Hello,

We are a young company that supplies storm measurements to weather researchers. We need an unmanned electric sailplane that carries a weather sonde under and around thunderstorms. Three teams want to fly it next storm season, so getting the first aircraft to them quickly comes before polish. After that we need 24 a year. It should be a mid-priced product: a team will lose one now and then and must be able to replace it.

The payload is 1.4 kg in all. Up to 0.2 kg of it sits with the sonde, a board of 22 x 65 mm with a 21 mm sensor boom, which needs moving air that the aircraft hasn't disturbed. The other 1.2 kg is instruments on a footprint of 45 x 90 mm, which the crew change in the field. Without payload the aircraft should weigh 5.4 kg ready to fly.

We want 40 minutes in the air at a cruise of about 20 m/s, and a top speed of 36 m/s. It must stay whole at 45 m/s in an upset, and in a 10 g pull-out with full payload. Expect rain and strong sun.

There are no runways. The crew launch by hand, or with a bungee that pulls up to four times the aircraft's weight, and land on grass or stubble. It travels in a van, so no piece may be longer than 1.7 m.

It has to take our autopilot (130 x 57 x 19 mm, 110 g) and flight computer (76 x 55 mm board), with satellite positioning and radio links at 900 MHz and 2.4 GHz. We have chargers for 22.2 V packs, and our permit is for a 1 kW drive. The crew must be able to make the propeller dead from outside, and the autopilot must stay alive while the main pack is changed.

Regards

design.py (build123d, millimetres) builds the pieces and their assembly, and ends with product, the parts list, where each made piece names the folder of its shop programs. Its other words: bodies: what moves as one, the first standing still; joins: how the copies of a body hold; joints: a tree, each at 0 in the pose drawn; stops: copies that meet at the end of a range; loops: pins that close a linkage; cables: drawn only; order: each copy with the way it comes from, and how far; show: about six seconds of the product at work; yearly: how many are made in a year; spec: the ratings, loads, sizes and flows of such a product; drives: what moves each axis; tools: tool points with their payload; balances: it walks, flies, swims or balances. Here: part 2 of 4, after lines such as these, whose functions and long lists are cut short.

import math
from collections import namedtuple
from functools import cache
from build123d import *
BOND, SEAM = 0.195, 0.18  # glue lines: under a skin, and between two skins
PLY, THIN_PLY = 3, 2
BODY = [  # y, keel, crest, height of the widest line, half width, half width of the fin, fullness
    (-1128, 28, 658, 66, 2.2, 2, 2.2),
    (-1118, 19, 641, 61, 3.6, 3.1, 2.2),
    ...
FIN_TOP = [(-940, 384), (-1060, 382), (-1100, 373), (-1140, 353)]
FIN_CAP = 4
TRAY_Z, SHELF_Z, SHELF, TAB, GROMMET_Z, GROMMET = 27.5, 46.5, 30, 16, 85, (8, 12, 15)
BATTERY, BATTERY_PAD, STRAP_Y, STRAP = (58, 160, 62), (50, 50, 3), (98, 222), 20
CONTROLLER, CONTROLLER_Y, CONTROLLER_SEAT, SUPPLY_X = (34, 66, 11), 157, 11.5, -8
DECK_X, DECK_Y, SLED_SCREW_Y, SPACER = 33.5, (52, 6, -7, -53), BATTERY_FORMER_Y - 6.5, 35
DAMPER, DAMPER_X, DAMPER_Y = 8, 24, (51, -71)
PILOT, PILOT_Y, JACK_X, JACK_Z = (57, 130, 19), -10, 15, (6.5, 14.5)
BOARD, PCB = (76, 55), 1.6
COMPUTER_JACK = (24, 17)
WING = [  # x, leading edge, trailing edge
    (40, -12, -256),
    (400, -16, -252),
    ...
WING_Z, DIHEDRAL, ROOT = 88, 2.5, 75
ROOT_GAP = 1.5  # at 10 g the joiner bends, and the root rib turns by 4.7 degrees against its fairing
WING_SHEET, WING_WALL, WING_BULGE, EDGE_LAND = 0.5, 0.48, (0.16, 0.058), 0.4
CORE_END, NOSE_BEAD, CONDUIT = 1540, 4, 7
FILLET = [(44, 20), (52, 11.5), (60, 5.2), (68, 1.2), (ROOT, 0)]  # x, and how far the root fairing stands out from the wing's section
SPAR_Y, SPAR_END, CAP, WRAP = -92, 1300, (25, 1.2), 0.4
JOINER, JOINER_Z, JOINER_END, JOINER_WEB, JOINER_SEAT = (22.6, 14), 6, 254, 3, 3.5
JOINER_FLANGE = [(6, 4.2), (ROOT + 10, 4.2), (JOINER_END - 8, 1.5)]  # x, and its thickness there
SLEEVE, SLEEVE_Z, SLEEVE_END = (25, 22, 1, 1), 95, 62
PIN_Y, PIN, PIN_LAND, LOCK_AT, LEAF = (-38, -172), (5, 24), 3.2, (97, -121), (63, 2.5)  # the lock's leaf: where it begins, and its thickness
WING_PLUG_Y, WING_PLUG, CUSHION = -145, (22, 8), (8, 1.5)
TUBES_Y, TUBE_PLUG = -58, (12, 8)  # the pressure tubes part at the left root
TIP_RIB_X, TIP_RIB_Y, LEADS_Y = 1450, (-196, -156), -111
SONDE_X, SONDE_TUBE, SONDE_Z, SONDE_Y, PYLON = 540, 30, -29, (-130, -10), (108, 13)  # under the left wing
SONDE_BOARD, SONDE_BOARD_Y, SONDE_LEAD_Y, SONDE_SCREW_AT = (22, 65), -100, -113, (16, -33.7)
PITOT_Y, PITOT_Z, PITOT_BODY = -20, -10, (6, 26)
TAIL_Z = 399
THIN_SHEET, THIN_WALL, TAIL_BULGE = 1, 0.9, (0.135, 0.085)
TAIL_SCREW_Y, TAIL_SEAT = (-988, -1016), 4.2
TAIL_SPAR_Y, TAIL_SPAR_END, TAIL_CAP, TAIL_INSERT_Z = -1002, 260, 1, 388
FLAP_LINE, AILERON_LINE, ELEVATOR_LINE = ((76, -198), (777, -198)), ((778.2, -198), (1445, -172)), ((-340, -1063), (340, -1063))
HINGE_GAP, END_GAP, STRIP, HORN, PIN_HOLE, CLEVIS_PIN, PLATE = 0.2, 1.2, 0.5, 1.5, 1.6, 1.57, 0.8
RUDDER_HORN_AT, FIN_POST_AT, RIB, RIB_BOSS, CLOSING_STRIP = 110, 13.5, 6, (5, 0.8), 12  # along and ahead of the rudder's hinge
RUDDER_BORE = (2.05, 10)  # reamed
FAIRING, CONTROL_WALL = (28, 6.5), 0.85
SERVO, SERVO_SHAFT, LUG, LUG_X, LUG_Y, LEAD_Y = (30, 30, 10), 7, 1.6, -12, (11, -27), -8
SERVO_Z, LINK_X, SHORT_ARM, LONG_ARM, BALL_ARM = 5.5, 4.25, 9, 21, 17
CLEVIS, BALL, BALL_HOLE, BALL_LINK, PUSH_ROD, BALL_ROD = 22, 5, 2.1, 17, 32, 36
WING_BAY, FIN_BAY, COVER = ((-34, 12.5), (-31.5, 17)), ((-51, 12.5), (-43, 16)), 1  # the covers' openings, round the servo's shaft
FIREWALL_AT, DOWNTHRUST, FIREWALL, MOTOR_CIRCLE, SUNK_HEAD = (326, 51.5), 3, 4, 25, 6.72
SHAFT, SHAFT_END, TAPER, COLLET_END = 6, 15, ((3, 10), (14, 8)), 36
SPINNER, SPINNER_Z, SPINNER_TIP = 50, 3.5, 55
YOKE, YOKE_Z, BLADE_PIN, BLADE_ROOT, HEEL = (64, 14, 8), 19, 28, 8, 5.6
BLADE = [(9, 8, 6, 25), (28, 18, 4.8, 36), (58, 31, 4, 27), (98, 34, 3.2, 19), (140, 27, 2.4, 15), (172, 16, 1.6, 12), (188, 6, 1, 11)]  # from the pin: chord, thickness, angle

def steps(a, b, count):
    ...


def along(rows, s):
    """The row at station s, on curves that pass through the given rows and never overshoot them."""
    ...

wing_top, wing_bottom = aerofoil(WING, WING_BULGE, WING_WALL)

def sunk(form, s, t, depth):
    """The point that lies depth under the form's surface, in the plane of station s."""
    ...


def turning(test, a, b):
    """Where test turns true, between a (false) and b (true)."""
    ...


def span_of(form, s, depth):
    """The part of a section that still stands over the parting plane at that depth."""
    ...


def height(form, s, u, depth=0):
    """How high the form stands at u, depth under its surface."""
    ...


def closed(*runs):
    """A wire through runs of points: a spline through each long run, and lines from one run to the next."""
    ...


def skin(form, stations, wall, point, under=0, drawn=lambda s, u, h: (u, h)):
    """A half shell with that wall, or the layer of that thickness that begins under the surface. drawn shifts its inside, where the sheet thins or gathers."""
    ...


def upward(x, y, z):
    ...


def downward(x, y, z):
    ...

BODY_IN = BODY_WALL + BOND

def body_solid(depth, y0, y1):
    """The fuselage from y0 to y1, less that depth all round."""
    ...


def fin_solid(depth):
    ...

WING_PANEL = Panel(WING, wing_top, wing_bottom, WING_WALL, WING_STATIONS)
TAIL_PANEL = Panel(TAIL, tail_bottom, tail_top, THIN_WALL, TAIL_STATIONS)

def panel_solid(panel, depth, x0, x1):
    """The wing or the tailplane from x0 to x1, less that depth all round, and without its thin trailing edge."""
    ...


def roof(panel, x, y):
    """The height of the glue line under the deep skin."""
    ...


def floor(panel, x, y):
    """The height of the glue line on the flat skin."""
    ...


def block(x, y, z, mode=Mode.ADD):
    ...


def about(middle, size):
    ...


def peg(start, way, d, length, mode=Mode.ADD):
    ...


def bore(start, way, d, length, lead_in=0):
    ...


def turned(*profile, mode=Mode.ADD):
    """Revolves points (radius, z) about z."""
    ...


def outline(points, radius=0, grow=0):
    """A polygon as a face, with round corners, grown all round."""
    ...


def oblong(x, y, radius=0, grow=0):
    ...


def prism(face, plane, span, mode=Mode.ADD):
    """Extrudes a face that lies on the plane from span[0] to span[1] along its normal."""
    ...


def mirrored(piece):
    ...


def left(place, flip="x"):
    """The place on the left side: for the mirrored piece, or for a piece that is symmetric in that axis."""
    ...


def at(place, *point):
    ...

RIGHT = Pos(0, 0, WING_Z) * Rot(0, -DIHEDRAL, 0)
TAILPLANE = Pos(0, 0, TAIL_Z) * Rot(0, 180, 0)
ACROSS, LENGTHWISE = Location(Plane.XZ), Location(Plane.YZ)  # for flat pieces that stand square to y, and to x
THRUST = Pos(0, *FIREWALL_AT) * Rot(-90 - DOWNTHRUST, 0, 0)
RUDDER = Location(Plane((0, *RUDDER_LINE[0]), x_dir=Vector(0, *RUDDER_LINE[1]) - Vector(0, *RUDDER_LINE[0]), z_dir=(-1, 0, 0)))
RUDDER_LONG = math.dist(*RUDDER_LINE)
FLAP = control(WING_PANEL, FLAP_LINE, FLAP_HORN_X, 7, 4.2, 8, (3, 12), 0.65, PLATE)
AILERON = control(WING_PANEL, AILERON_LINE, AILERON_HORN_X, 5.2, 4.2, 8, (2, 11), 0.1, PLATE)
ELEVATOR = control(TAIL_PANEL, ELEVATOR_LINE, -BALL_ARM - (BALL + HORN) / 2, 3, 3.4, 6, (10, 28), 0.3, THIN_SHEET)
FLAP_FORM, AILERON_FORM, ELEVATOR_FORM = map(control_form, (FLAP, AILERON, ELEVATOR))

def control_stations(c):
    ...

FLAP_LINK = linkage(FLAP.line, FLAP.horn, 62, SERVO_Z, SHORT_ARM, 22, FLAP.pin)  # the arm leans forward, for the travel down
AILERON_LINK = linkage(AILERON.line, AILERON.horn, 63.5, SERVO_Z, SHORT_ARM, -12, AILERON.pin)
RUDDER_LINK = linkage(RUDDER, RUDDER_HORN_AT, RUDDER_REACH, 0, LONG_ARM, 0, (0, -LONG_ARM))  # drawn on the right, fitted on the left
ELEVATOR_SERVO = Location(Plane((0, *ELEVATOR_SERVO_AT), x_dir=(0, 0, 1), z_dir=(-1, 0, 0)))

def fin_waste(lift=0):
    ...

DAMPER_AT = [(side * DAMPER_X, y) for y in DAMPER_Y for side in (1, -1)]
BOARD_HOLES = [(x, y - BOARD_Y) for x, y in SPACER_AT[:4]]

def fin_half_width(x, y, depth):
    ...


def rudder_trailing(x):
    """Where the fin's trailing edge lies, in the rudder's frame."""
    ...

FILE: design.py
def rudder_half(x, y):
    """Half the rudder's thickness: a wedge with flat sides, flush with the fin at the hinge."""
    heel, head = (fin_half_width(end, 0, 0) for end in (0, RUDDER_LONG))
    return heel + (head - heel) * x / RUDDER_LONG - (head - THIN_SHEET - 0.1) * y / rudder_trailing(RUDDER_LONG)


def rudder_side():
    """The middle plane of the rudder's left skin."""
    origin, up, ahead = (Vector(x, y, rudder_half(x, y) - THIN_SHEET / 2) for x, y in ((0, 0), (1, 0), (0, 1)))
    return RUDDER * Location(Plane(origin, x_dir=up - origin, z_dir=(up - origin).cross(ahead - origin)))


def rudder_skin(notched):
    with BuildPart() as part:
        with BuildSketch():
            Polygon((0, 0), *((x, rudder_trailing(x) - 0.3) for x in (0, RUDDER_LONG)), (RUDDER_LONG, 0), align=None)
            if notched:
                add(oblong(about(RUDDER_HORN_AT, 3), (-8, 6), 1), mode=Mode.SUBTRACT)
        extrude(amount=THIN_SHEET / 2, both=True)
    return part.part


def make_rudder_skin_right():
    return rudder_skin(False)


def make_rudder_skin_left():
    return rudder_skin(True)


def rudder_section(x, ys, less=0):
    """The inside of the rudder, across it at x."""
    side = [(y, rudder_half(x, y) - THIN_SHEET - 0.1 - less) for y in ys]
    return Plane.YZ.offset(x) * outline([*side, *((y, -z) for y, z in side[::-1])])


def rudder_nose(x, less):
    return Plane.YZ.offset(x) * Face(Wire.make_circle(rudder_half(x, 0) - less))


def make_rudder_post():
    """The hollow round nose, with a rib at each end and one for the horn, and a strip that closes the trailing edge."""
    stations = (0, RUDDER_LONG)
    rear = lambda x: rudder_trailing(x) + CLOSING_STRIP
    with BuildPart() as part:
        loft([rudder_nose(x, 0.15) for x in stations])
        block((-1, RUDDER_LONG + 1), (-20, 0.2), about(0, 40), Mode.SUBTRACT)
        loft([rudder_section(x, (1, -8)) for x in stations])
        loft([rudder_section(x, about(rear(x), 3)) for x in stations])
        for x in (0, RUDDER_HORN_AT - 0.75, RUDDER_LONG - 1.5):
            loft([rudder_section(end, (-7, rear(x)), 0.01) for end in (x, x + 1.5)], ruled=True)
        for ends in ((11, RUDDER_HORN_AT - 4), (RUDDER_HORN_AT + 4, RUDDER_LONG - 11)):
            loft([rudder_nose(x, 2.35) for x in ends], ruled=True, mode=Mode.SUBTRACT)
            loft([rudder_section(x, (0, -9), 1.1) for x in ends], ruled=True, mode=Mode.SUBTRACT)
        block(about(RUDDER_HORN_AT, HORN + 0.3), (-7.1, -0.4), (-3, 20), Mode.SUBTRACT)
        bore((0, 0, 0), (1, 0, 0), *RUDDER_BORE, 0.4)
        bore((RUDDER_LONG, 0, 0), (-1, 0, 0), *RUDDER_BORE, 0.4)
    return part.part


def make_fin_cap():
    """Closes the fin, and carries the tailplane on a saddle. Two inserts go in from below, against a shoulder."""
    with BuildPart() as part:
        add(fin_solid(0))
        prism(fin_waste(0.1), Plane.YZ, (-30, 30), Mode.INTERSECT)
        prism(fin_waste(FIN_CAP), Plane.YZ, (-30, 30), Mode.SUBTRACT)
        with BuildPart():
            add(fin_solid(BODY_IN))
            prism(fin_waste(-4), Plane.YZ, (-30, 30), Mode.INTERSECT)
            block(about(0, 40), (-1100, -968), (300, 420), Mode.INTERSECT)
            prism(fin_waste(1), Plane.YZ, (-30, 30), Mode.SUBTRACT)
        with BuildSketch(Plane.XY.offset(FIN_TOP[0][1] + 2)):
            with Locations((0, -1006)):
                Ellipse(11, 40)
        extrude(amount=TAIL_Z - FIN_TOP[0][1] - 4)
        add(TAILPLANE * panel_solid(TAIL_PANEL, -0.02, -20, 20), mode=Mode.SUBTRACT)
        for y in TAIL_SCREW_Y:
            bore((0, y, TAIL_Z), (0, 0, -1), 4.3, 30)
            bore((0, y, TAIL_INSERT_Z), (0, 0, -1), 5, 20)
    return part.part


# Servo bays, in the servo's frame


def servo_frame(room, bay, deeper=None):
    """A ring under the cover's rim, with two posts for the servo's lugs, which reach the far skin.
    In the wing it is a box, whose roof backs the top skin on a bed of resin; deeper is the room under that roof, over the cover, and under that bed."""
    (x0, _), (y0, y1) = bay
    with BuildPart() as part:
        prism(oblong(*bay, 4, 2), Plane.XY, (-25, 25 if deeper else -3))
        prism(oblong(*bay, 4, -1.2), Plane.XY, (-25, 0), Mode.SUBTRACT)
        if deeper:
            with BuildPart(mode=Mode.SUBTRACT):
                prism(oblong(*bay, 4, -1.2), Plane.XY, (-1, 25))
                add(deeper[0], mode=Mode.INTERSECT)
        block(about(LUG_X, 7), (y0 - 1.7, y1 + 1.7), (-25, 25))
        add(room, mode=Mode.INTERSECT)
        if deeper:
            with BuildPart(mode=Mode.SUBTRACT):
                prism(oblong(*bay, 4), Plane.XY, (-25, 0))
                add(deeper[1], mode=Mode.SUBTRACT)
            with BuildPart(mode=Mode.SUBTRACT):
                block(about(0, 80), (y0 + 2, y1 + 4), (0, 25))
                add(deeper[2], mode=Mode.SUBTRACT)
            block(about(LINK_X, 6), (y0 - 3, 0), (-25, 2), Mode.SUBTRACT)  # the rod's way
            bore((x0 - 3, LEAD_Y, 0), (1, 0, 0), 5, 6)
        block(about(LUG_X, 9), (SERVO_SHAFT - SERVO[1] - 0.3, SERVO_SHAFT + 0.3), (-25, SERVO[2] / 2 + 0.3 if deeper else 25), Mode.SUBTRACT)
        block(about(LUG_X, 8.6), (LUG_Y[1] - 4.3, LUG_Y[0] + 4.3), (-25, LUG / 2), Mode.SUBTRACT)
        for y in LUG_Y:
            bore((LUG_X, y, LUG / 2), (0, 0, 1), 1.7, 25, 0.3)
    return part.part


def spindle(ends, widest, radius, x, z, mode):
    """A streamlined body along y."""
    with BuildSketch(Plane.XY.offset(z)) as half:
        with BuildLine():
            side = Spline((x, ends[0]), (x + radius, widest), (x, ends[1]), tangents=((0.6, 1), (-1, 1)))
            Line(side @ 0, side @ 1)
        make_face()
    revolve(half.sketch, Axis((x, 0, z), (0, 1, 0)), mode=mode)


def servo_cover(outer, room, bay, blister):
    """Flush in the skin and taped on, with a blister over a short arm or a slot for a long one."""
    with BuildPart() as part:
        prism(oblong(*bay, 4, -0.3), Plane.XY, (-25, 0))
        add(outer, mode=Mode.INTERSECT)
        if blister:
            spindle((-31, 15.5), -3, 7, LINK_X, -6.4, Mode.ADD)
            spindle((-29.5, 14), -3, 5.9, LINK_X, -6.4, Mode.SUBTRACT)
        else:
            prism(oblong(about(LINK_X, 5), about(0, 23), 2), Plane.XY, (-25, 0), Mode.SUBTRACT)
        add(room, mode=Mode.SUBTRACT)
    return part.part


def make_elevator_servo_frame():
    return servo_frame(ELEVATOR_SERVO.inverse() * fin_solid(BODY_IN), FIN_BAY)


def make_elevator_servo_cover():
    return servo_cover(*(ELEVATOR_SERVO.inverse() * fin_solid(depth) for depth in (0, BODY_IN - 0.05)), FIN_BAY, False)


def make_rudder_servo_frame():
    return mirrored(servo_frame(RUDDER_LINK.servo.inverse() * fin_solid(BODY_IN), WING_BAY))


def make_rudder_servo_cover():
    return mirrored(servo_cover(*(RUDDER_LINK.servo.inverse() * fin_solid(depth) for depth in (0, BODY_IN - 0.05)), WING_BAY, False))


# Wing, drawn as the right one


def cut_out(controls, ahead):
    """The room for the control surfaces in a skin that ends so far ahead of their hinges, as a face on the plan."""
    first, last = controls[0], controls[-1]
    start = first.span[0] - (20 if first is FLAP else END_GAP)
    front = [at(first.line, start, ahead, 0), *(at(c.line, 0, ahead, 0) for c in controls[1:]), at(last.line, last.span[1] + END_GAP, ahead, 0)]
    return outline([p[:2] for p in [*front, at(last.line, last.span[1] + END_GAP, -60, 0), at(first.line, start, -75, 0)]], 3)


def on_plan(place, x, y, radius):
    return outline([at(place, *p, 0)[:2] for p in [(x[0], y[0]), (x[1], y[0]), (x[1], y[1]), (x[0], y[1])]], radius)


def top_openings():
    slots = {f"{name} rod": on_plan(c.line, about(c.horn, 6.4), (-6, 23), 3) for name, c in (("flap", FLAP), ("aileron", AILERON))}
    return {"flap and aileron": cut_out([FLAP, AILERON], FLAP.edge), **slots}


def bottom_openings(sonde):
    x, y = LOCK_AT
    openings = {
        "flap and aileron": cut_out([FLAP, AILERON], HINGE_GAP),
        "flap servo bay": on_plan(FLAP_LINK.servo, *WING_BAY, 4),
        "aileron servo bay": on_plan(AILERON_LINK.servo, *WING_BAY, 4),
        "lock screw": Pos(x, y) * Face(Wire.make_circle(5)),
    }
    if sonde:
        openings["pitot tubes"] = oblong(about(SONDE_X, 9), about(TUBES_Y - 2, 26), 4)
        openings["sonde lead"] = oblong(about(SONDE_X, 9), about(SONDE_LEAD_Y, 14), 4)
    return openings


def feather(panel, lines, edge, thinner):
    """What is scraped off by hand under the edge of a deep skin, where the wipers run."""
    sections = []
    for x in steps(lines[0][0][0] - 2, lines[-1][1][0] + 2, 16):
        y = edge + max(y0 + (y1 - y0) * (x - x0) / (x1 - x0) for (x0, y0), (x1, y1) in lines)
        rear, front = (height(panel.deep, x, v, panel.wall) for v in (y - 1, y + 6.5))
        sections.append(Wire.make_polygon([(x, y - 1, rear + thinner), (x, y + 6.5, front - 0.08), (x, y + 6.5, rear - 1), (x, y - 1, rear - 1)]))
    return Solid.make_loft(sections)


def panel_skin(panel, openings, deep=False, scraped=None):
    """The flat skin or the deep one."""

    def thinned(x, y, h):  # the sheet thins in the deepest part of the mould
        lead, trail = along(panel.rows, abs(x))
        return y, h + (h > 0) * panel.wall / 15 * math.exp(-(((lead - y) / (lead - trail) - 0.42) ** 2) / 0.005)

    def gathered(x, y, h):  # the sheet gathers behind the swept edge of the tip
        lead, trail = along(panel.rows, abs(x))
        return y - max(0, 1 - (panel.rows[-1][0] - abs(x)) / 25) * (y - trail) / (lead - trail), h

    with BuildPart() as part:
        if deep:
            add(skin(panel.deep, panel.stations, panel.wall, upward, drawn=thinned))
            split(bisect_by=Plane.XY.offset(SEAM))
        else:
            add(skin(panel.flat, panel.stations, panel.wall, downward, drawn=gathered))
        if scraped:
            add(scraped, mode=Mode.SUBTRACT)
        for opening in openings.values():
            prism(opening, Plane.XY, (-20, 30), Mode.SUBTRACT)
    return part.part


@cache
def make_wing_top_right():
    return panel_skin(WING_PANEL, top_openings(), True, feather(WING_PANEL, [FLAP_LINE, AILERON_LINE], FLAP.edge, 0.28))


def make_wing_top_left():
    return mirrored(make_wing_top_right())


def make_wing_bottom_right():
    return panel_skin(WING_PANEL, bottom_openings(False))


def make_wing_bottom_left():
    return mirrored(panel_skin(WING_PANEL, bottom_openings(True)))


CAP_START, BOX_END, FORK_END = ROOT + 5, JOINER_END + 4, JOINER_END + 16
SPAR_STATIONS = steps(CAP_START + 0.2, SPAR_END, 16)


def cap_face(level, x, y, inward):
    """The height of a spar cap's face: it lies flat across, from edge to edge, under the wrap."""
    (y0, y1), side = about(SPAR_Y, CAP[0]), 1 if level is roof else -1
    a, b = level(WING_PANEL, x, y0), level(WING_PANEL, x, y1)
    return a + (b - a) * (y - y0) / CAP[0] - side * (inward + WRAP - 0.015)


def cap_solid(level, stations, wide, faces):
    corners = [(y, inward) for y, order in zip(about(SPAR_Y, wide), (faces, faces[::-1])) for inward in order]
    return Solid.make_loft([Wire.make_polygon([(x, y, cap_face(level, x, y, inward)) for y, inward in corners]) for x in stations])


def spar_solid(stations, wide, inward):
    """All that lies between the caps, from so far inside their outer faces."""
    corners = [(y, level) for y, order in zip(about(SPAR_Y, wide), ((roof, floor), (floor, roof))) for level in order]
    return Solid.make_loft([Wire.make_polygon([(x, y, cap_face(level, x, y, inward)) for y, level in corners]) for x in stations])


def spar_cap(level):
    """Pultruded carbon strip, bent to the web as it is glued on."""
    with BuildPart() as part:
        add(cap_solid(level, SPAR_STATIONS, CAP[0], (0, CAP[1])))
    return part.part


@cache
def make_spar_wrap_right():
    """Carbon tape, wound wet at 45 degrees both ways round caps, web and joiner box. It carries the spar's shear, binds the box, and makes the spar a torsion tube."""
    with BuildPart() as part:
        add(spar_solid(SPAR_STATIONS, CAP[0] + 2 * WRAP, -WRAP))
        add(spar_solid(steps(CAP_START - 1, SPAR_END + 1, 16), CAP[0] + 0.04, -0.02), mode=Mode.SUBTRACT)
    return part.part


def make_spar_wrap_left():
    return mirrored(make_spar_wrap_right())


def chord_solid(front, rear):
    """The room inside the wing between two lines along the span; each is a function of the chord that gives its distance from the leading edge."""
    depth, wires = WING_WALL + BOND, []
    for x in (CAP_START + 0.1 + (CORE_END - CAP_START - 0.1) * f * (1.8 - 0.8 * f) for f in steps(0, 1, 20)):
        lead, trail = along(WING, x)
        runs = []
        for form, point in ((wing_top, upward), (wing_bottom, downward)):
            nose = span_of(form, x, depth)[0]
            ts = [turning(lambda t: lead - sunk(form, x, t, depth)[0] > line(lead - trail), nose, 1) for line in (front, rear)]
            runs.append([point(x, *sunk(form, x, t, depth)) for t in steps(*ts, 16)])
        wires.append(closed(runs[0], runs[1][::-1]))
    return Solid.make_loft(wires)


@cache
def make_nose_bead_right():
    """Thickened epoxy, laid behind the leading edge before the wing is closed: it laps both skins."""
    with BuildPart() as part:
        add(chord_solid(lambda chord: 1, lambda chord: NOSE_BEAD))
    return part.part


def make_nose_bead_left():
    return mirrored(make_nose_bead_right())


def wing_core(sonde):
    """Rigid foam, which rises in the closed mould and bonds to both skins, so that they can't wrinkle. Waxed plugs and paper tubes keep bays and conduits open."""
    through, conduit = (-20, 30), about(JOINER_Z, CONDUIT)
    flap_x, aileron_x = (link.servo.position.X + WING_BAY[0][0] for link in (FLAP_LINK, AILERON_LINK))
    front, rear = about(LEADS_Y, 9)[::-1]
    with BuildPart() as part:
        add(chord_solid(lambda chord: NOSE_BEAD + 0.1, lambda chord: 0.86 * chord))
        block((0, SPAR_END + 0.1), about(SPAR_Y, CAP[0] + 2 * WRAP + 0.2), through, Mode.SUBTRACT)
        for c, link in ((FLAP, FLAP_LINK), (AILERON, AILERON_LINK)):
            prism(on_plan(c.line, (c.span[0] - 4, c.span[1] + 4), (-90, web_ahead(c) + THIN_PLY / 2 + 0.1), 0), Plane.XY, through, Mode.SUBTRACT)
            prism(on_plan(c.line, about(c.horn, 8), (0, 40), 0), Plane.XY, through, Mode.SUBTRACT)
            prism(oblong(*WING_BAY, 4, 2.2), Plane(link.servo), through, Mode.SUBTRACT)
        block((TIP_RIB_X - 4, TIP_RIB_X + PLY / 2 + 0.1), (-220, TIP_RIB_Y[1] + 0.1), through, Mode.SUBTRACT)
        for x, y in root_bosses(sonde):
            block((0, x + 0.2), (y[0] - 0.2, y[1] + 0.2), through, Mode.SUBTRACT)
        block((0, flap_x), about(WING_PLUG_Y, WING_PLUG[0] + 2), conduit, Mode.SUBTRACT)
        past_flap = [(115, WING_PLUG_Y), (175, WING_PLUG_Y), (215, rear), (640, rear), (680, -140), (aileron_x + 1, -140), (aileron_x + 1, -115), (aileron_x - 15, front), (170, front)]
        prism(outline(past_flap), Plane.XY, conduit, Mode.SUBTRACT)
        if sonde:
            block((0, SONDE_X), about(TUBES_Y, 9), conduit, Mode.SUBTRACT)
            for ys in (about(TUBES_Y, 16), about(SONDE_LEAD_Y, 14)):
                block((SONDE_X - 12, SONDE_X + 4.5), ys, (-20, conduit[1] + 0.5), Mode.SUBTRACT)
    return part.part


def make_wing_core_right():
    return wing_core(False)


def make_wing_core_left():
    return mirrored(wing_core(True))


def make_upper_cap_right():
    return spar_cap(roof)


def make_lower_cap_right():
    return spar_cap(floor)


def make_upper_cap_left():
    return mirrored(spar_cap(roof))


def make_lower_cap_left():
    return mirrored(spar_cap(floor))


def strip_between(xs, low, high, thickness, notches=()):
    """A flat web or rib between two curves."""
    with BuildPart() as part:
        with BuildSketch():
            with BuildLine():
                top, bottom = Spline(*((x, high(x)) for x in xs)), Spline(*((x, low(x)) for x in xs))
                Line(top @ 0, bottom @ 0)
                Line(top @ 1, bottom @ 1)
            make_face()
            for notch in notches:
                add(notch, mode=Mode.SUBTRACT)
        extrude(amount=thickness / 2, both=True)
    return part.part


def make_shear_web():
    """Holds the caps apart, inside the wrap. Balsa on the real one"""
    ys = about(SPAR_Y, PLY)
    low = lambda x: max(cap_face(floor, x, y, CAP[1] + 0.05) for y in ys)
    high = lambda x: min(cap_face(roof, x, y, CAP[1] + 0.05) for y in ys)
    return strip_between(steps(BOX_END + 0.1, SPAR_END, 14), low, high, PLY)


def web_ahead(c):
    return c.strip + 4


def rear_web(c, span, notched=True):
    high = lambda s: roof(c.panel, *at(c.line, s, web_ahead(c) - THIN_PLY / 2, 0)[:2])
    low = lambda s: max(floor(c.panel, *at(c.line, s, web_ahead(c) + side, 0)[:2]) for side in about(0, THIN_PLY))
    return strip_between(steps(*span, 10), low, high, THIN_PLY, [oblong(about(c.horn, 6.4), (2.8, 20))] * notched)


def make_flap_web():
    return rear_web(FLAP, (CAP_START - FLAP_LINE[0][0] + 0.1, FLAP.span[1] + 0.5))


def make_aileron_web():
    return rear_web(AILERON, (0.2, AILERON.span[1] + 3.5))


def make_tip_rib():
    x = TIP_RIB_X + PLY / 2
    return strip_between(steps(*TIP_RIB_Y, 8), lambda y: floor(WING_PANEL, x, y), lambda y: roof(WING_PANEL, x, y), PLY)


def joiner_slot(x, relief=0):
    block(x, about(SPAR_Y, JOINER[0] + 0.4), about(JOINER_Z, JOINER[1] + 0.3 + 2 * relief), Mode.SUBTRACT)


TONGUE_Y, TONGUE_Z = about(LOCK_AT[1], 14), (2.5, 11.5)
LOCK_SEAT = -2.4


def root_plugs(tubes):
    """Place and size of what plugs in at a root: the leads, and on the left the pressure tubes."""
    return [(WING_PLUG_Y, WING_PLUG), *[(TUBES_Y, TUBE_PLUG)] * tubes]


def plug_pocket(y, size, room, pocket, passage):
    block(pocket, about(y, size[0] + room), about(JOINER_Z, size[1] + room), Mode.SUBTRACT)
    block(passage, about(y, size[0] - 3), about(JOINER_Z, size[1] - 2), Mode.SUBTRACT)


def root_bosses(tubes):
    """For the lock, the plugs and the pins: how far out each reaches, and from where to where along the chord."""
    return [(LOCK_AT[0] + 11, about(LOCK_AT[1], 19)), *((ROOT + 13, about(y, size[0] + 5)) for y, size in root_plugs(tubes)), *((ROOT + PIN[1] / 2 + 2, about(y, 10)) for y in PIN_Y)]


def wing_root(tubes):
    """Root rib with the bosses for pins, plugs and lock. Its joiner box is only a liner between the caps, inside the wrap, and ends in a fork for the shear web."""
    x, y = LOCK_AT
    high = (-10, 20)
    with BuildPart() as part:
        block((ROOT, CAP_START), (FLAP_LINE[0][1] + 10, 0), high)
        for reach, ys in root_bosses(tubes):
            block((ROOT, reach), ys, high)
        add(panel_solid(WING_PANEL, WING_WALL + BOND, ROOT - 5, x + 20), mode=Mode.INTERSECT)
        add(spar_solid(steps(CAP_START - 1, FORK_END, 3), CAP[0] - 0.1, CAP[1] + 0.03))
        joiner_slot((ROOT, JOINER_END + 0.9))
        for side in (1, -1):
            block((BOX_END, FORK_END), (SPAR_Y + side * (PLY / 2 + 2), SPAR_Y + side * CAP[0]), high, Mode.SUBTRACT)
        block((BOX_END, FORK_END), about(SPAR_Y, PLY + 0.3), high, Mode.SUBTRACT)
        bore((JOINER_END, SPAR_Y - 7.5, JOINER_Z), (1, 0, 0), 5, 6)  # lets the powder out
        block((ROOT, x + 8.5), (TONGUE_Y[0] - 0.3, TONGUE_Y[1] + 0.3), (TONGUE_Z[0], TONGUE_Z[1] + 0.3), Mode.SUBTRACT)
        for plug in root_plugs(tubes):
            plug_pocket(*plug, 0.3, (ROOT, ROOT + 11), (ROOT, ROOT + 14))
        for pin in PIN_Y:
            bore((ROOT, pin, JOINER_Z), (1, 0, 0), PIN[0] + 0.15, PIN[1] / 2, 0.4)
        bore((x, y, -10), (0, 0, 1), 4.5, 13)
        bore((x, y, LOCK_SEAT), (0, 0, 1), 4.5, 3, 2.25)
        bore((x, y, LOCK_SEAT), (0, 0, -1), 9.2, 3)
    return part.part


def make_wing_root_right():
    return wing_root(False)


def make_wing_root_left():
    return mirrored(wing_root(True))


def fillet_solid(less, xs, ts):
    """The wing's root section, flaring toward the fuselage."""
    wires = []
    for x in xs:
        grow = along(FILLET, x)[0]
        lead, trail = along(WING, ROOT)
        y = lambda t: lead + grow + (trail - lead - 4 * grow) * t * t
        flare = lambda t: grow * t * (1 - t * t) * 2.6 - less
        top, bottom = ([Vector(x, y(t), side * (form(ROOT, t)[1] + flare(t))) for t in steps(*ts, 20)] for form, side in ((wing_top, 1), (wing_bottom, -1)))
        wires.append(closed(top, bottom[::-1]))
    return Solid.make_loft(wires)


def root_fairing(tubes):
    """Glued to the fuselage. Nothing in it binds when the wing root turns: joiner and pins bear up and down on short lands, the sockets float in foam,
    and the wing is screwed to the end of a thin leaf on the joiner's neutral plane. The gap is taped over in rain."""
    (x, y), face = LOCK_AT, ROOT - ROOT_GAP
    with BuildPart() as part:
        add(fillet_solid(0, steps(FILLET[0][0], face, 6), (0, 1)))
        with BuildPart(mode=Mode.SUBTRACT):
            add(fillet_solid(1.3, steps(FILLET[0][0] + 2, face - 1.5, 5), (0.2, 0.93)))
            solid_to = TUBES_Y + TUBE_PLUG[0] / 2 + 3 if tubes else SPAR_Y + SLEEVE[0] / 2 + 3
            block((0, ROOT), (WING_PLUG_Y - WING_PLUG[0] / 2 - 3, solid_to), (-50, 50), Mode.SUBTRACT)
            for pin in PIN_Y:
                block((0, ROOT), about(pin, 10), (-50, 50), Mode.SUBTRACT)
        add(RIGHT.inverse() * body_solid(-0.1, -340, 40), mode=Mode.SUBTRACT)
        block((LEAF[0], face), about(y, TONGUE_Y[1] - TONGUE_Y[0] + 2), about(JOINER_Z, LEAF[1] + 3), Mode.SUBTRACT)
        with BuildPart() as tongue:
            block((x - 7, x + 8), TONGUE_Y, TONGUE_Z)
            chamfer(tongue.edges().filter_by(Axis.X, reverse=True), 1)
            block((LEAF[0] - 1, x), about(y, TONGUE_Y[1] - TONGUE_Y[0] - 2), about(JOINER_Z, LEAF[1]))
        bore((x, y, TONGUE_Z[0]), (0, 0, 1), 5, 10)
        joiner_slot((0, face))
        joiner_slot((0, face - JOINER_SEAT), 1)
        seat = Plane(RIGHT.inverse() * LENGTHWISE)
        prism(oblong(about(SPAR_Y, SLEEVE[0]), about(SLEEVE_Z, SLEEVE[1]), SLEEVE[3], 0.19), seat, (0, SLEEVE_END + 0.1), Mode.SUBTRACT)
        for plug in root_plugs(tubes):
            plug_pocket(*plug, 2 * CUSHION[1], (ROOT - 10.5, ROOT), (0, ROOT))
        for pin in PIN_Y:
            bore((face, pin, JOINER_Z), (-1, 0, 0), PIN[0] + 0.25, 30, 0.6)
            bore((face - PIN_LAND, pin, JOINER_Z), (-1, 0, 0), PIN[0] + 2, 30)
    return part.part


def cushion(size):
    """A turn of foam tape round a socket, which lets it follow its plug."""
    with BuildPart() as part:
        section = about(0, size[0]), about(0, size[1])
        prism(oblong(*section, 0.2, CUSHION[1]) - oblong(*section), Plane.XY, (-ROOT_GAP - CUSHION[0], -ROOT_GAP))
    return part.part


def make_root_fairing_right():
    return root_fairing(False)


def make_root_fairing_left():
    return mirrored(root_fairing(True))


JOINER_LEAN = math.tan(math.radians(DIHEDRAL))


def joiner_band(stations):
    """A piece of one of the joiner's arms, seen from behind, through stations (x, height)."""
    edge = lambda side: [(x, abs(x) * JOINER_LEAN + side * high / 2) for x, high in stations]
    return edge(-1) + edge(1)[::-1]


def joiner_outline():
    right, other = (joiner_band([(0, JOINER[1]), (end, JOINER[1])]) for end in (JOINER_END, -JOINER_END))
    with BuildSketch() as sketch:
        Polygon(*right, other[2], other[1], align=None)
        chamfer(sketch.vertices().filter_by(lambda v: abs(v.X) > 1), 1.5)
        fillet(sketch.vertices().filter_by(lambda v: abs(v.X) < 1), 40)
    return sketch.face()


def joiner_pockets():
    return [outline(joiner_band([(side * x, JOINER[1] - 2 * flange) for x, flange in JOINER_FLANGE]), 2.7) for side in (1, -1)]


def make_wing_joiner():
    """An I beam with the dihedral in it, whose flanges thin out inside the wings."""
    with BuildPart() as part:
        prism(joiner_outline(), Plane.XY, about(0, JOINER[0]))
        for pocket in joiner_pockets():
            prism(pocket, Plane.XY, (JOINER_WEB / 2, JOINER[0] / 2), Mode.SUBTRACT)
            prism(pocket, Plane.XY, (-JOINER[0] / 2, -JOINER_WEB / 2), Mode.SUBTRACT)
    return part.part


def wing_bay(link, depth):
    x = link.servo.position.X
    return link.servo.inverse() * panel_solid(WING_PANEL, depth, x - 45, x + 25)


def wing_frame(link):
    return servo_frame(wing_bay(link, WING_WALL + BOND), WING_BAY, [wing_bay(link, depth) for depth in (WING_WALL + BOND + 1.05, COVER + 0.05, WING_WALL + BOND + 0.15)])


def wing_cover(link):
    return servo_cover(wing_bay(link, 0), wing_bay(link, COVER), WING_BAY, True)


def make_flap_servo_frame_right():
    return wing_frame(FLAP_LINK)


def make_flap_servo_frame_left():
    return mirrored(wing_frame(FLAP_LINK))


def make_aileron_servo_frame_right():
    return wing_frame(AILERON_LINK)


def make_aileron_servo_frame_left():
    return mirrored(wing_frame(AILERON_LINK))


def make_flap_servo_cover_right():
    return wing_cover(FLAP_LINK)


def make_flap_servo_cover_left():
    return mirrored(wing_cover(FLAP_LINK))


def make_aileron_servo_cover_right():
    return wing_cover(AILERON_LINK)


def make_aileron_servo_cover_left():
    return mirrored(wing_cover(AILERON_LINK))


def make_horn_fairing():
    """Covers the clevis where it comes through the top skin; open to the rear."""
    long, radius = FAIRING
    with BuildPart() as part:
        spindle((-long, long), 0, radius, 0, -0.6, Mode.ADD)
        block(about(0, 20), (0, long), (0, 10), Mode.INTERSECT)
        prism(oblong(about(0, 5.4), (-3, 4.4), 1.5), Plane.XZ, (-9, 0), Mode.SUBTRACT)
        prism(outline([(9, 0), (18, 0), (9, 3)]), Plane.YZ, about(0, 5.4), Mode.SUBTRACT)
    return part.part


def fairing_place(c):
    z = [height(wing_top, *at(c.line, c.horn, c.edge + ahead, 0)[:2]) for ahead in (6, 18)]
    slope = (z[1] - z[0]) / 12
    return c.line * Pos(c.horn, c.edge + 0.3, z[0] - 5.7 * slope + 0.08) * Rot(math.degrees(math.atan(slope)), 0, 0)


def make_sonde_pod():
    """A tube that is open at both ends, on a pylon that also carries the pitot probe. The sonde slides in from ahead, and a screw bars its way out."""
    rear, front = SONDE_Y
    with BuildPart() as part:
        with BuildSketch(Plane.XY.offset(SONDE_Z)):
            with Locations((0, PITOT_Y - PYLON[0] / 2)):
                SlotOverall(*PYLON, rotation=90)
        extrude(amount=2 - SONDE_Z)
        peg((0, rear, SONDE_Z), (0, 1, 0), SONDE_TUBE, front - rear)
        peg((0, SONDE_SCREW_AT[1], SONDE_Z), (-1, 0, 0), 6, SONDE_SCREW_AT[0])
        add(Pos(-SONDE_X, 0, 0) * panel_solid(WING_PANEL, -0.1, SONDE_X - 15, SONDE_X + 15), mode=Mode.SUBTRACT)
        bore((0, front, SONDE_Z), (0, -1, 0), SONDE_TUBE - 2.4, front - rear, 0.6)
        for side in (1, -1):  # rails for the sonde's board
            block((side * (SONDE_BOARD[0] / 2 - 1), side * (SONDE_TUBE / 2 - 1)), (SONDE_BOARD_Y - 5, front - 15), about(SONDE_Z, 4.6))
        block(about(0, SONDE_BOARD[0] + 0.4), (SONDE_BOARD_Y, front - 10), about(SONDE_Z, PCB + 0.3), Mode.SUBTRACT)
        block(about(0, PYLON[1] - 4), (SONDE_BOARD_Y, PITOT_Y - PITOT_BODY[1] + 2), (PITOT_Z - 3.5, 5), Mode.SUBTRACT)
        block(about(0, PYLON[1] - 5), about(SONDE_LEAD_Y, 12), (SONDE_Z, 5), Mode.SUBTRACT)
        bore((-SONDE_SCREW_AT[0], SONDE_SCREW_AT[1], SONDE_Z), (1, 0, 0), 1.7, 8, 0.3)
        bore((0, PITOT_Y, PITOT_Z), (0, -1, 0), PITOT_BODY[0] + 0.2, PITOT_BODY[1])
    return mirrored(part.part)


# Tailplane, drawn upside down


def tail_openings(deep):
    holes = {f"screw {k + 1}": Pos(0, y) * Face(Wire.make_circle(2.5 if deep else 4.2)) for k, y in enumerate(TAIL_SCREW_Y)}
    return {"elevator": cut_out([ELEVATOR], ELEVATOR.edge if deep else HINGE_GAP), **holes}


def make_tailplane_bottom():
    return panel_skin(TAIL_PANEL, tail_openings(True), True, feather(TAIL_PANEL, [ELEVATOR_LINE], ELEVATOR.edge, 0.3))


def make_tailplane_top():
    return panel_skin(TAIL_PANEL, tail_openings(False))


TAIL_SPAR_STATIONS = steps(-TAIL_SPAR_END, TAIL_SPAR_END, 12)


def tail_spar_edge(deep, x, inward):
    """The height of the spar's edge at the flat or the deep skin, so far inside its glue line."""
    ys = about(TAIL_SPAR_Y, PLY)
    return min(roof(TAIL_PANEL, x, y) for y in ys) - inward if deep else max(floor(TAIL_PANEL, x, y) for y in ys) + inward


def make_tailplane_spar():
    low, high = (lambda x, deep=deep: tail_spar_edge(deep, x, TAIL_CAP + 0.05) for deep in (False, True))
    return strip_between(TAIL_SPAR_STATIONS, low, high, PLY)

def tail_cap(deep):
    """Pultruded carbon strip on an edge of the spar."""
    rear, front = about(TAIL_SPAR_Y, PLY)
    corners = [(rear, 0), (rear, TAIL_CAP), (front, TAIL_CAP), (front, 0)]
    with BuildPart() as part:
        add(Solid.make_loft([Wire.make_polygon([(x, y, tail_spar_edge(deep, x, inward)) for y, inward in corners]) for x in TAIL_SPAR_STATIONS]))
    return part.part


def make_upper_tail_cap():
    return tail_cap(False)


def make_lower_tail_cap():
    return tail_cap(True)


def make_tailplane_web():
    return rear_web(ELEVATOR, ELEVATOR.span, False)


def tail_block(k):
    """The hard point under a screw, ahead of the spar or behind it."""
    y, side = TAIL_SCREW_Y[k], 1 - 2 * k
    with BuildPart() as part:
        block(about(0, 22), (TAIL_SPAR_Y + side * (PLY / 2 + 0.1), y + side * 9), (-10, 12))
        add(panel_solid(TAIL_PANEL, THIN_WALL + BOND, -20, 20), mode=Mode.INTERSECT)
        peg((0, y, -TAIL_SEAT), (0, 0, 1), 7.8, 4)
        bore((0, y, -TAIL_SEAT), (0, 0, 1), 4.4, 20, 0.3)
    return part.part


def make_tail_block_front():
    return tail_block(0)


def make_tail_block_rear():
    return tail_block(1)


# Flaps, ailerons and elevator, in the frames of their hinges


def horn_notch(c):
    return oblong(about(c.horn, 6.4), (-6.5 if c is ELEVATOR else -4.5, 14), 3)


def control_skin(c, form):
    with BuildPart() as part:
        add(skin(form[0], control_stations(c), CONTROL_WALL, upward, drawn=lambda s, v, h: (max(v, 1.04 * v), h)))  # the sheet thins round the wiper
        block((-1, c.span[1] + 1), (-80, c.wiper), (SEAM / 2, 20), Mode.INTERSECT)
        prism(horn_notch(c), Plane.XY, (0, 20), Mode.SUBTRACT)
    return part.part


def control_plate(c, form):
    """The flat skin."""
    with BuildPart() as part:
        with BuildSketch():
            with BuildLine():
                edge = Spline(*((s, form[1](s)) for s in control_stations(c)))
                Polyline(edge @ 0, (c.span[0], -c.gap), (c.span[1], -c.gap), edge @ 1)
            make_face()
            chamfer(vertices().group_by(Axis.Y)[-1], 2)
        extrude(amount=c.plate / 2, both=True)
    return part.part


def spar_behind(c):
    return -c.strip - 0.5 - THIN_PLY / 2


def under_skin(c, form, s, v):
    return height(form[0], s, v, CONTROL_WALL + BOND)


def lap(c, form):
    """The height at which spar and horn are halved into each other."""
    return round(under_skin(c, form, c.horn, spar_behind(c)) / 2, 1)


def control_spar(c, form):
    high = lambda s: under_skin(c, form, s, spar_behind(c) - THIN_PLY / 2)
    return strip_between(steps(*c.span, 10), lambda s: 0, high, THIN_PLY, [oblong(about(c.horn, HORN + 0.2), (-1, lap(c, form) + 0.1))])


def horn(points, pin, hole):
    with BuildPart() as part:
        with BuildSketch():
            Polygon(*points, align=None)
            with Locations(pin):
                Circle(hole / 2 + 1.8)
                Circle(hole / 2, mode=Mode.SUBTRACT)
        extrude(amount=HORN / 2, both=True)
    return part.part


def control_horn(c, form, blade, hole):
    """Its foot lies between the skins, and is halved into the spar."""
    (rear, front), top = about(spar_behind(c), THIN_PLY + 0.2), lambda v: (v, under_skin(c, form, c.horn, v))
    foot = [(-1.5, STRIP + 0.1), (front, STRIP + 0.1), (front, 0), (-20, 0), top(-20), top(rear), (rear, lap(c, form)), (front, lap(c, form)), top(front)]
    return horn([*foot, top(blade[0][0]), *blade[1:]][::-1], c.pin, hole)


def wing_horn(c, form):
    y, z = c.pin
    return control_horn(c, form, [(-3.5, None), (y - 2, z + 1.5), (y + 2.3, z - 1)], PIN_HOLE)


def make_flap_horn():
    return wing_horn(FLAP, FLAP_FORM)


def make_aileron_horn():
    return wing_horn(AILERON, AILERON_FORM)


def make_elevator_horn():
    y, z = ELEVATOR.pin
    return control_horn(ELEVATOR, ELEVATOR_FORM, [(-5.5, None), (-5.5, 13), (y - 2.2, z + 1.6), (y + 2.2, z - 1.6), (0.5, 12)], BALL_HOLE)


def make_rudder_horn():
    return horn([(-7, -3), (-0.5, -3), (-0.5, 12), (2.4, LONG_ARM - 1), (-2.4, LONG_ARM + 1), (-7, 11)], (0, LONG_ARM), PIN_HOLE)


def hinge_strip(c):
    """Aramid cloth, wetted through with epoxy as it is glued to the flat skins, and so stiff; it is cracked along the narrow gap between them, and bends only there."""
    with BuildPart() as part:
        with BuildSketch():
            add(oblong((5, c.span[1] - 5), about(0, 2 * c.strip)))
        extrude(amount=STRIP / 2, both=True)
    return part.part


@cache
def make_flap_top_right():
    return control_skin(FLAP, FLAP_FORM)


def make_flap_top_left():
    return mirrored(make_flap_top_right())


@cache
def make_aileron_top_right():
    return control_skin(AILERON, AILERON_FORM)


def make_aileron_top_left():
    return mirrored(make_aileron_top_right())


def make_elevator_bottom():
    return control_skin(ELEVATOR, ELEVATOR_FORM)


def make_flap_bottom():
    return control_plate(FLAP, FLAP_FORM)


def make_aileron_bottom():
    return control_plate(AILERON, AILERON_FORM)


def make_elevator_top():
    return control_plate(ELEVATOR, ELEVATOR_FORM)


def make_flap_spar():
    return control_spar(FLAP, FLAP_FORM)


def make_aileron_spar():
    return control_spar(AILERON, AILERON_FORM)


def make_elevator_spar():
    return control_spar(ELEVATOR, ELEVATOR_FORM)


def make_flap_hinge():
    return hinge_strip(FLAP)


def make_aileron_hinge():
    return hinge_strip(AILERON)


def make_elevator_hinge():
    return hinge_strip(ELEVATOR)


# Propeller drive, along the thrust line

MOTOR_HOLES = [(MOTOR_CIRCLE / 2 * math.cos(a), MOTOR_CIRCLE / 2 * math.sin(a)) for a in (math.radians(45 + 90 * k) for k in range(4))]
PILOT_BORE = 12


def make_firewall():
    """Its rim is bevelled to the nose, and glued over its whole width."""
    with BuildPart() as part:
        block(about(0, 70), about(0, 70), (-FIREWALL, 0))
        add(THRUST.inverse() * body_solid(BODY_IN - 0.08, 300, BODY[-1][0]), mode=Mode.INTERSECT)
        Hole(PILOT_BORE / 2 + 0.05)
        with Locations(*MOTOR_HOLES):
            CounterSinkHole(3.4 / 2, SUNK_HEAD / 2, counter_sink_angle=90)
    return part.part


COLLET_THREAD, COLLET_RELIEF, COLLET_SLIT, COLLET_TAP, COLLET_FLATS = 24, (22, 6.6), 1, 27, (6, 3.5)


def make_collet():
    """The nut draws its taper into the backplate, and its slit jaws shut on the motor's shaft. A spanner holds it by two flats beyond the nut."""
    (z0, d0), (z1, d1) = TAPER
    relief, neck = COLLET_RELIEF
    with BuildPart() as part:
        turned((0, z0), (d0 / 2, z0), (d1 / 2, z1), (d1 / 2, relief), (neck / 2, relief), (neck / 2, COLLET_THREAD), (d1 / 2, COLLET_THREAD), (d1 / 2, COLLET_END - 0.6), (d1 / 2 - 0.6, COLLET_END), (0, COLLET_END))
        bore((0, 0, z0), (0, 0, 1), SHAFT, SHAFT_END + 1 - z0, 0.3)
        bore((0, 0, COLLET_END), (0, 0, -1), 3, COLLET_END - COLLET_TAP)
        bore((0, 0, COLLET_TAP), (0, 0, -1), 2.5, 1.5)
        block(about(0, 12), about(0, COLLET_SLIT), (z0, z1 - 1), Mode.SUBTRACT)
        for side in (1, -1):
            block(about(0, 12), (side * COLLET_FLATS[0] / 2, side * 6), (COLLET_END - COLLET_FLATS[1], COLLET_END), Mode.SUBTRACT)
    return part.part


BACKPLATE_Z, SPIGOT, HUB = 2.2, 47, 16
YOKE_BACK = YOKE_Z - YOKE[2] / 2


def make_backplate():
    (z0, d0), (z1, d1) = TAPER
    mouth = d0 + (d0 - d1) * (z0 - BACKPLATE_Z) / (z1 - z0)
    rim = [(SPINNER / 2, BACKPLATE_Z), (SPINNER / 2, SPINNER_Z - 0.1), (SPIGOT / 2 - 0.03, SPINNER_Z - 0.1), (SPIGOT / 2 - 0.03, SPINNER_Z + 1), (SPIGOT / 2 - 0.5, SPINNER_Z + 1.5)]
    with BuildPart() as part:
        turned((mouth / 2, BACKPLATE_Z), *rim, (HUB / 2, SPINNER_Z + 1.5), (HUB / 2, YOKE_BACK), (d1 / 2 + 0.05, YOKE_BACK), (d1 / 2 + 0.05, z1 - 0.55))
    return part.part


FORK_FLOOR = BLADE_PIN - HEEL


def yoke_outline():
    with BuildSketch() as sketch:
        RectangleRounded(*YOKE[:2], 1)
        with Locations((FORK_FLOOR + 10, 0), (-FORK_FLOOR - 10, 0)):
            RectangleRounded(20, BLADE_ROOT + 0.1, 1.5, mode=Mode.SUBTRACT)
    return sketch.face()


def make_yoke():
    with BuildPart() as part:
        prism(yoke_outline(), Plane.XY, about(YOKE_Z, YOKE[2]))
        bore((0, 0, 0), (0, 0, 1), 8.05, 30)
        for x in about(0, 2 * BLADE_PIN):
            bore((x, -10, YOKE_Z), (0, 1, 0), 3.05, 20)
    return part.part


SPINNER_ARC = [(SPINNER / 2, SPINNER_Z), (19.5, 28), (7, 52)]
SPINNER_BORE = [(SPIGOT / 2, SPINNER_Z), (SPIGOT / 2, SPINNER_Z + 2), (21.6, 15), (18.5, 26), (14, COLLET_END)]
SPINNER_SEAT, SPINNER_NOTCH = 41, (YOKE[1] + 0.6, YOKE_Z + YOKE[2] / 2 + 3.3)


def spinner_side():
    """The two arcs of the outside, as (radius, z)."""
    side = Edge.make_three_point_arc(*SPINNER_ARC)
    return side, Edge.make_tangent_arc(side @ 1, side % 1, (3.2, SPINNER_TIP))


def make_spinner():
    with BuildPart() as part:
        with BuildSketch(Plane.XZ):
            with BuildLine():
                side, tip = spinner_side()
                add([side, tip])
                Polyline(tip @ 1, (3, SPINNER_TIP), (3, SPINNER_SEAT), (1.7, SPINNER_SEAT), (1.7, COLLET_END), *SPINNER_BORE[::-1], side @ 0)
            make_face()
        revolve(axis=Axis.Z)
        prism(oblong(about(0, SPINNER_NOTCH[0]), (-5, SPINNER_NOTCH[1]), 3), Plane.YZ, (-30, 30), Mode.SUBTRACT)
    return part.part




def screw(d, length, head, high, kind="pan"):
    with BuildPart() as part:
        shank = [(0, -length), (d * 0.39, -length), (d / 2, d * 0.11 - length)]
        if kind == "sunk":
            turned(*shank, (d / 2, (d - head) / 2), (head / 2, 0), (0, 0))
        else:
            turned(*shank, (d / 2, 0), (head / 2, 0), (head / 2, high * {"pan": 0.45, "button": 0.15, "cap": 0.9}[kind]), (head * (0.45 if kind == "cap" else 0.3), high), (0, high))
        with BuildSketch(Plane.XY.offset(high)):
            if kind == "pan":
                Rectangle(head * 0.5, d * 0.18)
                Rectangle(d * 0.18, head * 0.5)
            else:
                RegularPolygon(d * (0.4 if kind == "cap" else 0.31), 6, major_radius=False)
        extrude(amount=-d * 0.42, mode=Mode.SUBTRACT)
    return part.part


def nut(d, across, high, collar=0):
    with BuildPart() as part:
        with BuildSketch():
            RegularPolygon(across / 2, 6, major_radius=False)
        extrude(amount=high)
        if collar:
            peg((0, 0, high), (0, 0, 1), across - 0.3, collar)
        Hole(d / 2)
    return part.part


def bush(d, hole, z):
    with BuildPart() as part:
        turned((hole / 2, z[0]), (d / 2, z[0]), (d / 2, z[1]), (hole / 2, z[1]))
    return part.part


def rod(d, z):
    with BuildPart() as part:
        c = d / 10
        turned((0, z[0]), (d / 2 - c, z[0]), (d / 2, z[0] + c), (d / 2, z[1] - c), (d / 2 - c, z[1]), (0, z[1]))
    return part.part


def brick(size, radius=2):
    """A cased unit that stands on z = 0."""
    with BuildPart() as part:
        Box(*size, align=(Align.CENTER, Align.CENTER, Align.MIN))
        fillet(part.edges(), radius)
    return part.part


def make_servo_case():
    """Wing servo, 30 x 10 x 30, with a socket for its lead."""
    plug = SERVO_SOCKET * connector(SERVO_PLUG, True)
    with BuildPart() as part:
        block((-SERVO[0], 0), (SERVO_SHAFT - SERVO[1], SERVO_SHAFT), about(0, SERVO[2]))
        fillet(part.edges().filter_by(Axis.X), 1.5)
        prism(oblong(about(LUG_X, 8), (LUG_Y[1] - 4, LUG_Y[0] + 4), 3), Plane.XY, about(0, LUG))
        for y in LUG_Y:
            bore((LUG_X, y, -1), (0, 0, 1), 2.4, 2)
        bore((0, 0, 0), (-1, 0, 0), 5.06, 8)
        add(plug, mode=Mode.SUBTRACT)
    return part.part


def spline_face():
    """The servo's spline: 5 mm, 21 teeth."""
    return outline([(r * math.sin(a), -r * math.cos(a)) for a, r in ((k * math.pi / 21, 2.2 if k % 2 else 2.5) for k in range(42))])


def make_servo_output():
    with BuildPart() as part:
        peg((-8, 0, 0), (1, 0, 0), 5, 8.3)
        prism(spline_face(), Plane.YZ, (0.3, 3.5))
        bore((3.5, 0, 0), (-1, 0, 0), 2, 5)
    return part.part


def servo_arm(holes):
    with BuildPart() as part:
        peg((0.5, 0, 0), (1, 0, 0), 7.5, 4.5)
        reach = holes[0][0]
        prism(outline([(-3.2, 0), (-2.2, -reach), (2.2, -reach), (3.2, 0)]), Plane.YZ, about(LINK_X, HORN))
        peg((LINK_X - HORN / 2, 0, -reach), (1, 0, 0), 4.4, HORN)
        prism(spline_face(), Plane.YZ, (0, 3.5), Mode.SUBTRACT)
        for radius, d in [*holes, (0, 2.2)]:
            bore((0, 0, -radius), (1, 0, 0), d, 6)
    return part.part


def make_short_arm():
    return servo_arm([(SHORT_ARM, PIN_HOLE)])


def make_long_arm():
    return servo_arm([(LONG_ARM, PIN_HOLE), (BALL_ARM, BALL_HOLE)])


def make_clevis():
    """Spring steel clevis, M2.5, with its 1.6 pin along x."""
    with BuildPart() as part:
        prism(oblong((-2, CLEVIS - 7), about(0, 4), 1.9), Plane.YZ, about(0, 2.9))
        block(about(0, HORN + 0.2), (-3, CLEVIS - 8), about(0, 5), Mode.SUBTRACT)
        peg((0, CLEVIS - 8.5, 0), (0, 1, 0), 3.8, 8.5)
        peg((-1, 0, 0), (1, 0, 0), CLEVIS_PIN, 2)
        bore((0, CLEVIS, 0), (0, -1, 0), 2.5, 8)
    return part.part


def make_link_ball():
    with BuildPart() as part:
        Sphere(2.4)
        Cylinder(1.6, BALL)
        Hole(2.05 / 2)
    return part.part


def make_link_eye():
    with BuildPart() as part:
        Cylinder(3.6, 2.4)
        peg((0, 3, 0), (0, 1, 0), 2.3, 3)
        peg((0, 5, 0), (0, 1, 0), 4.4, BALL_LINK - 5)
        Sphere(2.43, mode=Mode.SUBTRACT)
        bore((0, BALL_LINK, 0), (0, -1, 0), 2, 9)
    return part.part


def make_motor():
    """Brushless inrunner with its planetary gear."""
    face = -FIREWALL
    with BuildPart() as part:
        turned((0, -1), (PILOT_BORE / 2, -1), (PILOT_BORE / 2, face), (16, face), (16, face - 22), (18, face - 23), (18, face - 68), (16, face - 70), (0, face - 70))
        for z in steps(face - 62, face - 30, 8):  # cooling ribs
            turned((17, z), (19, z), (19, z + 1.5), (17, z + 1.5), mode=Mode.SUBTRACT)
        bore((0, 0, 0), (0, 0, -1), SHAFT + 0.04, 20)
        for x, y in MOTOR_HOLES:
            bore((x, y, face), (0, 0, -1), 3, 6)
    return part.part


def make_motor_shaft():
    return rod(SHAFT, (-20, SHAFT_END))


def make_blade():
    """Folding blade, 17 x 11, open along x from its pin. The heel stops on the floor of the yoke's fork."""
    with BuildPart() as part:
        for x, chord, thick, angle in BLADE:
            with BuildSketch(Plane.YZ.offset(x)):
                with Locations((0, min(x - BLADE[0][0], 20) / 10)):
                    Ellipse(chord / 2, thick / 2, rotation=angle)
        loft()
        peg((0, -BLADE_ROOT / 2, 0), (0, 1, 0), 8, BLADE_ROOT)
        prism(outline([(0, -3.9), (11, -3), (11, 3), (0, 3.9)]), Plane.XZ, about(0, BLADE_ROOT))
        block((0.03 - HEEL, 0), about(0, 4.8), (0, 3.5))
        bore((0, -5, 0), (0, 1, 0), 3.1, 10)
    return part.part


def strap(wide, high):
    """A hook-and-loop strap, drawn tight round that section."""
    with BuildPart() as part:
        prism(oblong(about(0, wide), (0, high), 0.3, 1) - oblong(about(0, wide), (0, high)), Plane.XZ, about(0, STRAP))
    return part.part


# A plug and its socket: width, thickness and length of a half; the pins' places and diameter; how deep the plug reaches in
Connector = namedtuple("Connector", "size pins pin reach")
XT90 = Connector((21, 10, 14), [(x, 0) for x in about(0, 11)], 4.5, 7)
XT60 = Connector((16.1, 8.3, 12), [(x, 0) for x in about(0, 7.2)], 3.5, 7)
MR60 = Connector((20, 7.8, 12), [(x, 0) for x in steps(-5.6, 5.6, 2)], 3.5, 7)
MULTIPOLE = Connector((*WING_PLUG, 10), [(x, y) for x in steps(-4, 4, 2) for y in about(0, 3)], 1.5, 7)
TUBE_COUPLING = Connector((*TUBE_PLUG, 10), [(x, 0) for x in about(0, 4)], 2.5, 7)
SERVO_PLUG = Connector((9, 5, 1.5), [(x, 0) for x in steps(-2, 2, 2)], 0.8, 4)


def connector(kind, male):
    """One half of a keyed plug and socket, which meet at z = 0; the plug lies above."""
    (wide, thick, long), key = kind.size, kind.size[1] / 5
    x, y = wide / 2 - 1, thick / 2 - 1
    with BuildPart() as part:
        block(about(0, wide), about(0, thick), (0, long if male else -long))
        prism(outline([(-x, -y), (x - key, -y), (x, key - y), (x, y), (-x, y)]), Plane.XY, (-kind.reach, 0), Mode.ADD if male else Mode.SUBTRACT)
        for pin in kind.pins:
            peg((*pin, -kind.reach), (0, 0, 1), kind.pin, kind.reach - 1, Mode.SUBTRACT if male else Mode.ADD)
    return part.part


SERVO_SOCKET = Location(Plane((-SERVO[0], LEAD_Y, 0), x_dir=(0, 1, 0), z_dir=(-1, 0, 0)))
SUPPLY_SOCKET, PHASE_SOCKET = (Location(Plane((x, side * CONTROLLER[1] / 2, CONTROLLER[2] / 2), x_dir=(1, 0, 0), z_dir=(0, side, 0))) for x, side in ((SUPPLY_X, -1), (0, 1)))


def make_motor_controller():
    """With a socket for the supply behind, and one for the three phases ahead."""
    plugs = SUPPLY_SOCKET * connector(XT60, True), PHASE_SOCKET * connector(MR60, True)
    with BuildPart() as part:
        add(brick(CONTROLLER, 1))
        add(plugs, mode=Mode.SUBTRACT)
    return part.part


def make_grommet():
    hole, groove, rim = (d / 2 for d in GROMMET)
    side = [(groove, PLY / 2), (rim, PLY / 2), (rim - 1, PLY / 2 + 1.2), (hole, PLY / 2 + 1.2)]
    with BuildPart() as part:
        turned(*side, *((r, -z) for r, z in side[::-1]))
    return part.part


def make_spacer():
    with BuildPart() as part:
        with BuildSketch():
            RegularPolygon(5.5 / 2, 6, major_radius=False)
        extrude(amount=SPACER)
        bore((0, 0, 0), (0, 0, 1), 3, 10)
        bore((0, 0, SPACER), (0, 0, -1), 3, 10)
    return part.part


def make_switch():
    with BuildPart() as part:
        block(about(0, 19), about(0, 12.7), (-11, 0))
        block(about(0, 7.8), about(0, 4.8), (-17, -11))
        block(about(0, 21), about(0, 15), (0, 2))
        prism(outline([(-8.3, 2), (8.3, 2), (8.3, 5), (-8.3, 3)]), Plane.XZ, about(0, 10))
    return part.part


def make_autopilot():
    """Piccolo SL: a case between two end flanges, with its connector, two push-on coaxial jacks and two pressure ports all on the front face, under the hatch."""
    wide, long, high = PILOT
    with BuildPart() as part:
        block(about(0, wide), about(0, long - 16), (0, high))
        fillet(part.edges().filter_by(Axis.Z), 3)
        prism(oblong(about(0, wide), about(0, long), 3), Plane.XY, (0, 2))
        block(about(0, 18), (long / 2 - 8, long / 2 - 4), (7, 16))
        for z in JACK_Z:
            peg((JACK_X, long / 2 - 8, z), (0, 1, 0), 4.5, 6)
            peg((-JACK_X, long / 2 - 8, z), (0, 1, 0), 3, 6)
        for x, y in DAMPER_AT:
            bore((x, y - PILOT_Y, 0), (0, 0, 1), 3.4, 2)
    return part.part


def make_computer():
    """Single-board computer, with its processor module, its 2.4 GHz radio and their connectors."""
    with BuildPart() as part:
        prism(oblong(about(0, BOARD[0]), about(0, BOARD[1]), 3), Plane.XY, (0, PCB))
        block((-29, 29), (-4, 13), (PCB, PCB + 5))
        block((-26, -4), (-22, -7), (PCB, PCB + 3))
        block((-9, 5), (18, 24), (PCB, PCB + 7))
        peg((*COMPUTER_JACK, PCB), (0, 0, 1), 6.3, 8)
        for x, y in BOARD_HOLES:
            bore((x, y, 0), (0, 0, 1), 3.2, PCB)
    return part.part


def make_damper():
    with BuildPart() as part:
        turned((0, 0), (4, 0), (4, 1.5), (3.4, DAMPER / 2), (4, DAMPER - 1.5), (4, DAMPER), (0, DAMPER))
        bore((0, 0, 0), (0, 0, 1), 3, 3.6)
        bore((0, 0, DAMPER), (0, 0, -1), 3, 3.6)
    return part.part


def aerial(long):
    """A whip on a bulkhead stud, M6 x 0.75."""
    with BuildPart() as part:
        turned((0, -9), (3, -9), (3, 0), (5, 0), (5, 14), (3.5, 18), (2.8, long - 1), (2, long), (0, long))
    return part.part


def make_sonde():
    """The radiosonde's board, with its sensor boom ahead."""
    front = SONDE_BOARD_Y + SONDE_BOARD[1]
    with BuildPart() as part:
        block(about(0, SONDE_BOARD[0]), (SONDE_BOARD_Y, front), about(0, PCB))
        block(about(0, 14), (SONDE_BOARD_Y + 4, front - 20), (0, 6))
        block(about(0, 5), (front, front + 21), about(0, 0.8))
    return part.part


def make_pitot_probe():
    d, long = PITOT_BODY
    with BuildPart() as part:
        turned((0, -long), (d / 2, -long), (d / 2, 0), (2, 2), (2, 62), (1, 66), (0.5, 66), (0.5, 50), (0, 50))
    return part.part


# Assembly

OVER, ALONG_X, ALONG_Y = Rot(180, 0, 0), Rot(0, 90, 0), Rot(-90, 0, 0)  # z turned down, to the right, and forward
ON_FLAP, ON_AILERON, ON_ELEVATOR = RIGHT * FLAP.line, RIGHT * AILERON.line, TAILPLANE * ELEVATOR.line
SONDE = left(RIGHT * Pos(SONDE_X, 0, 0))
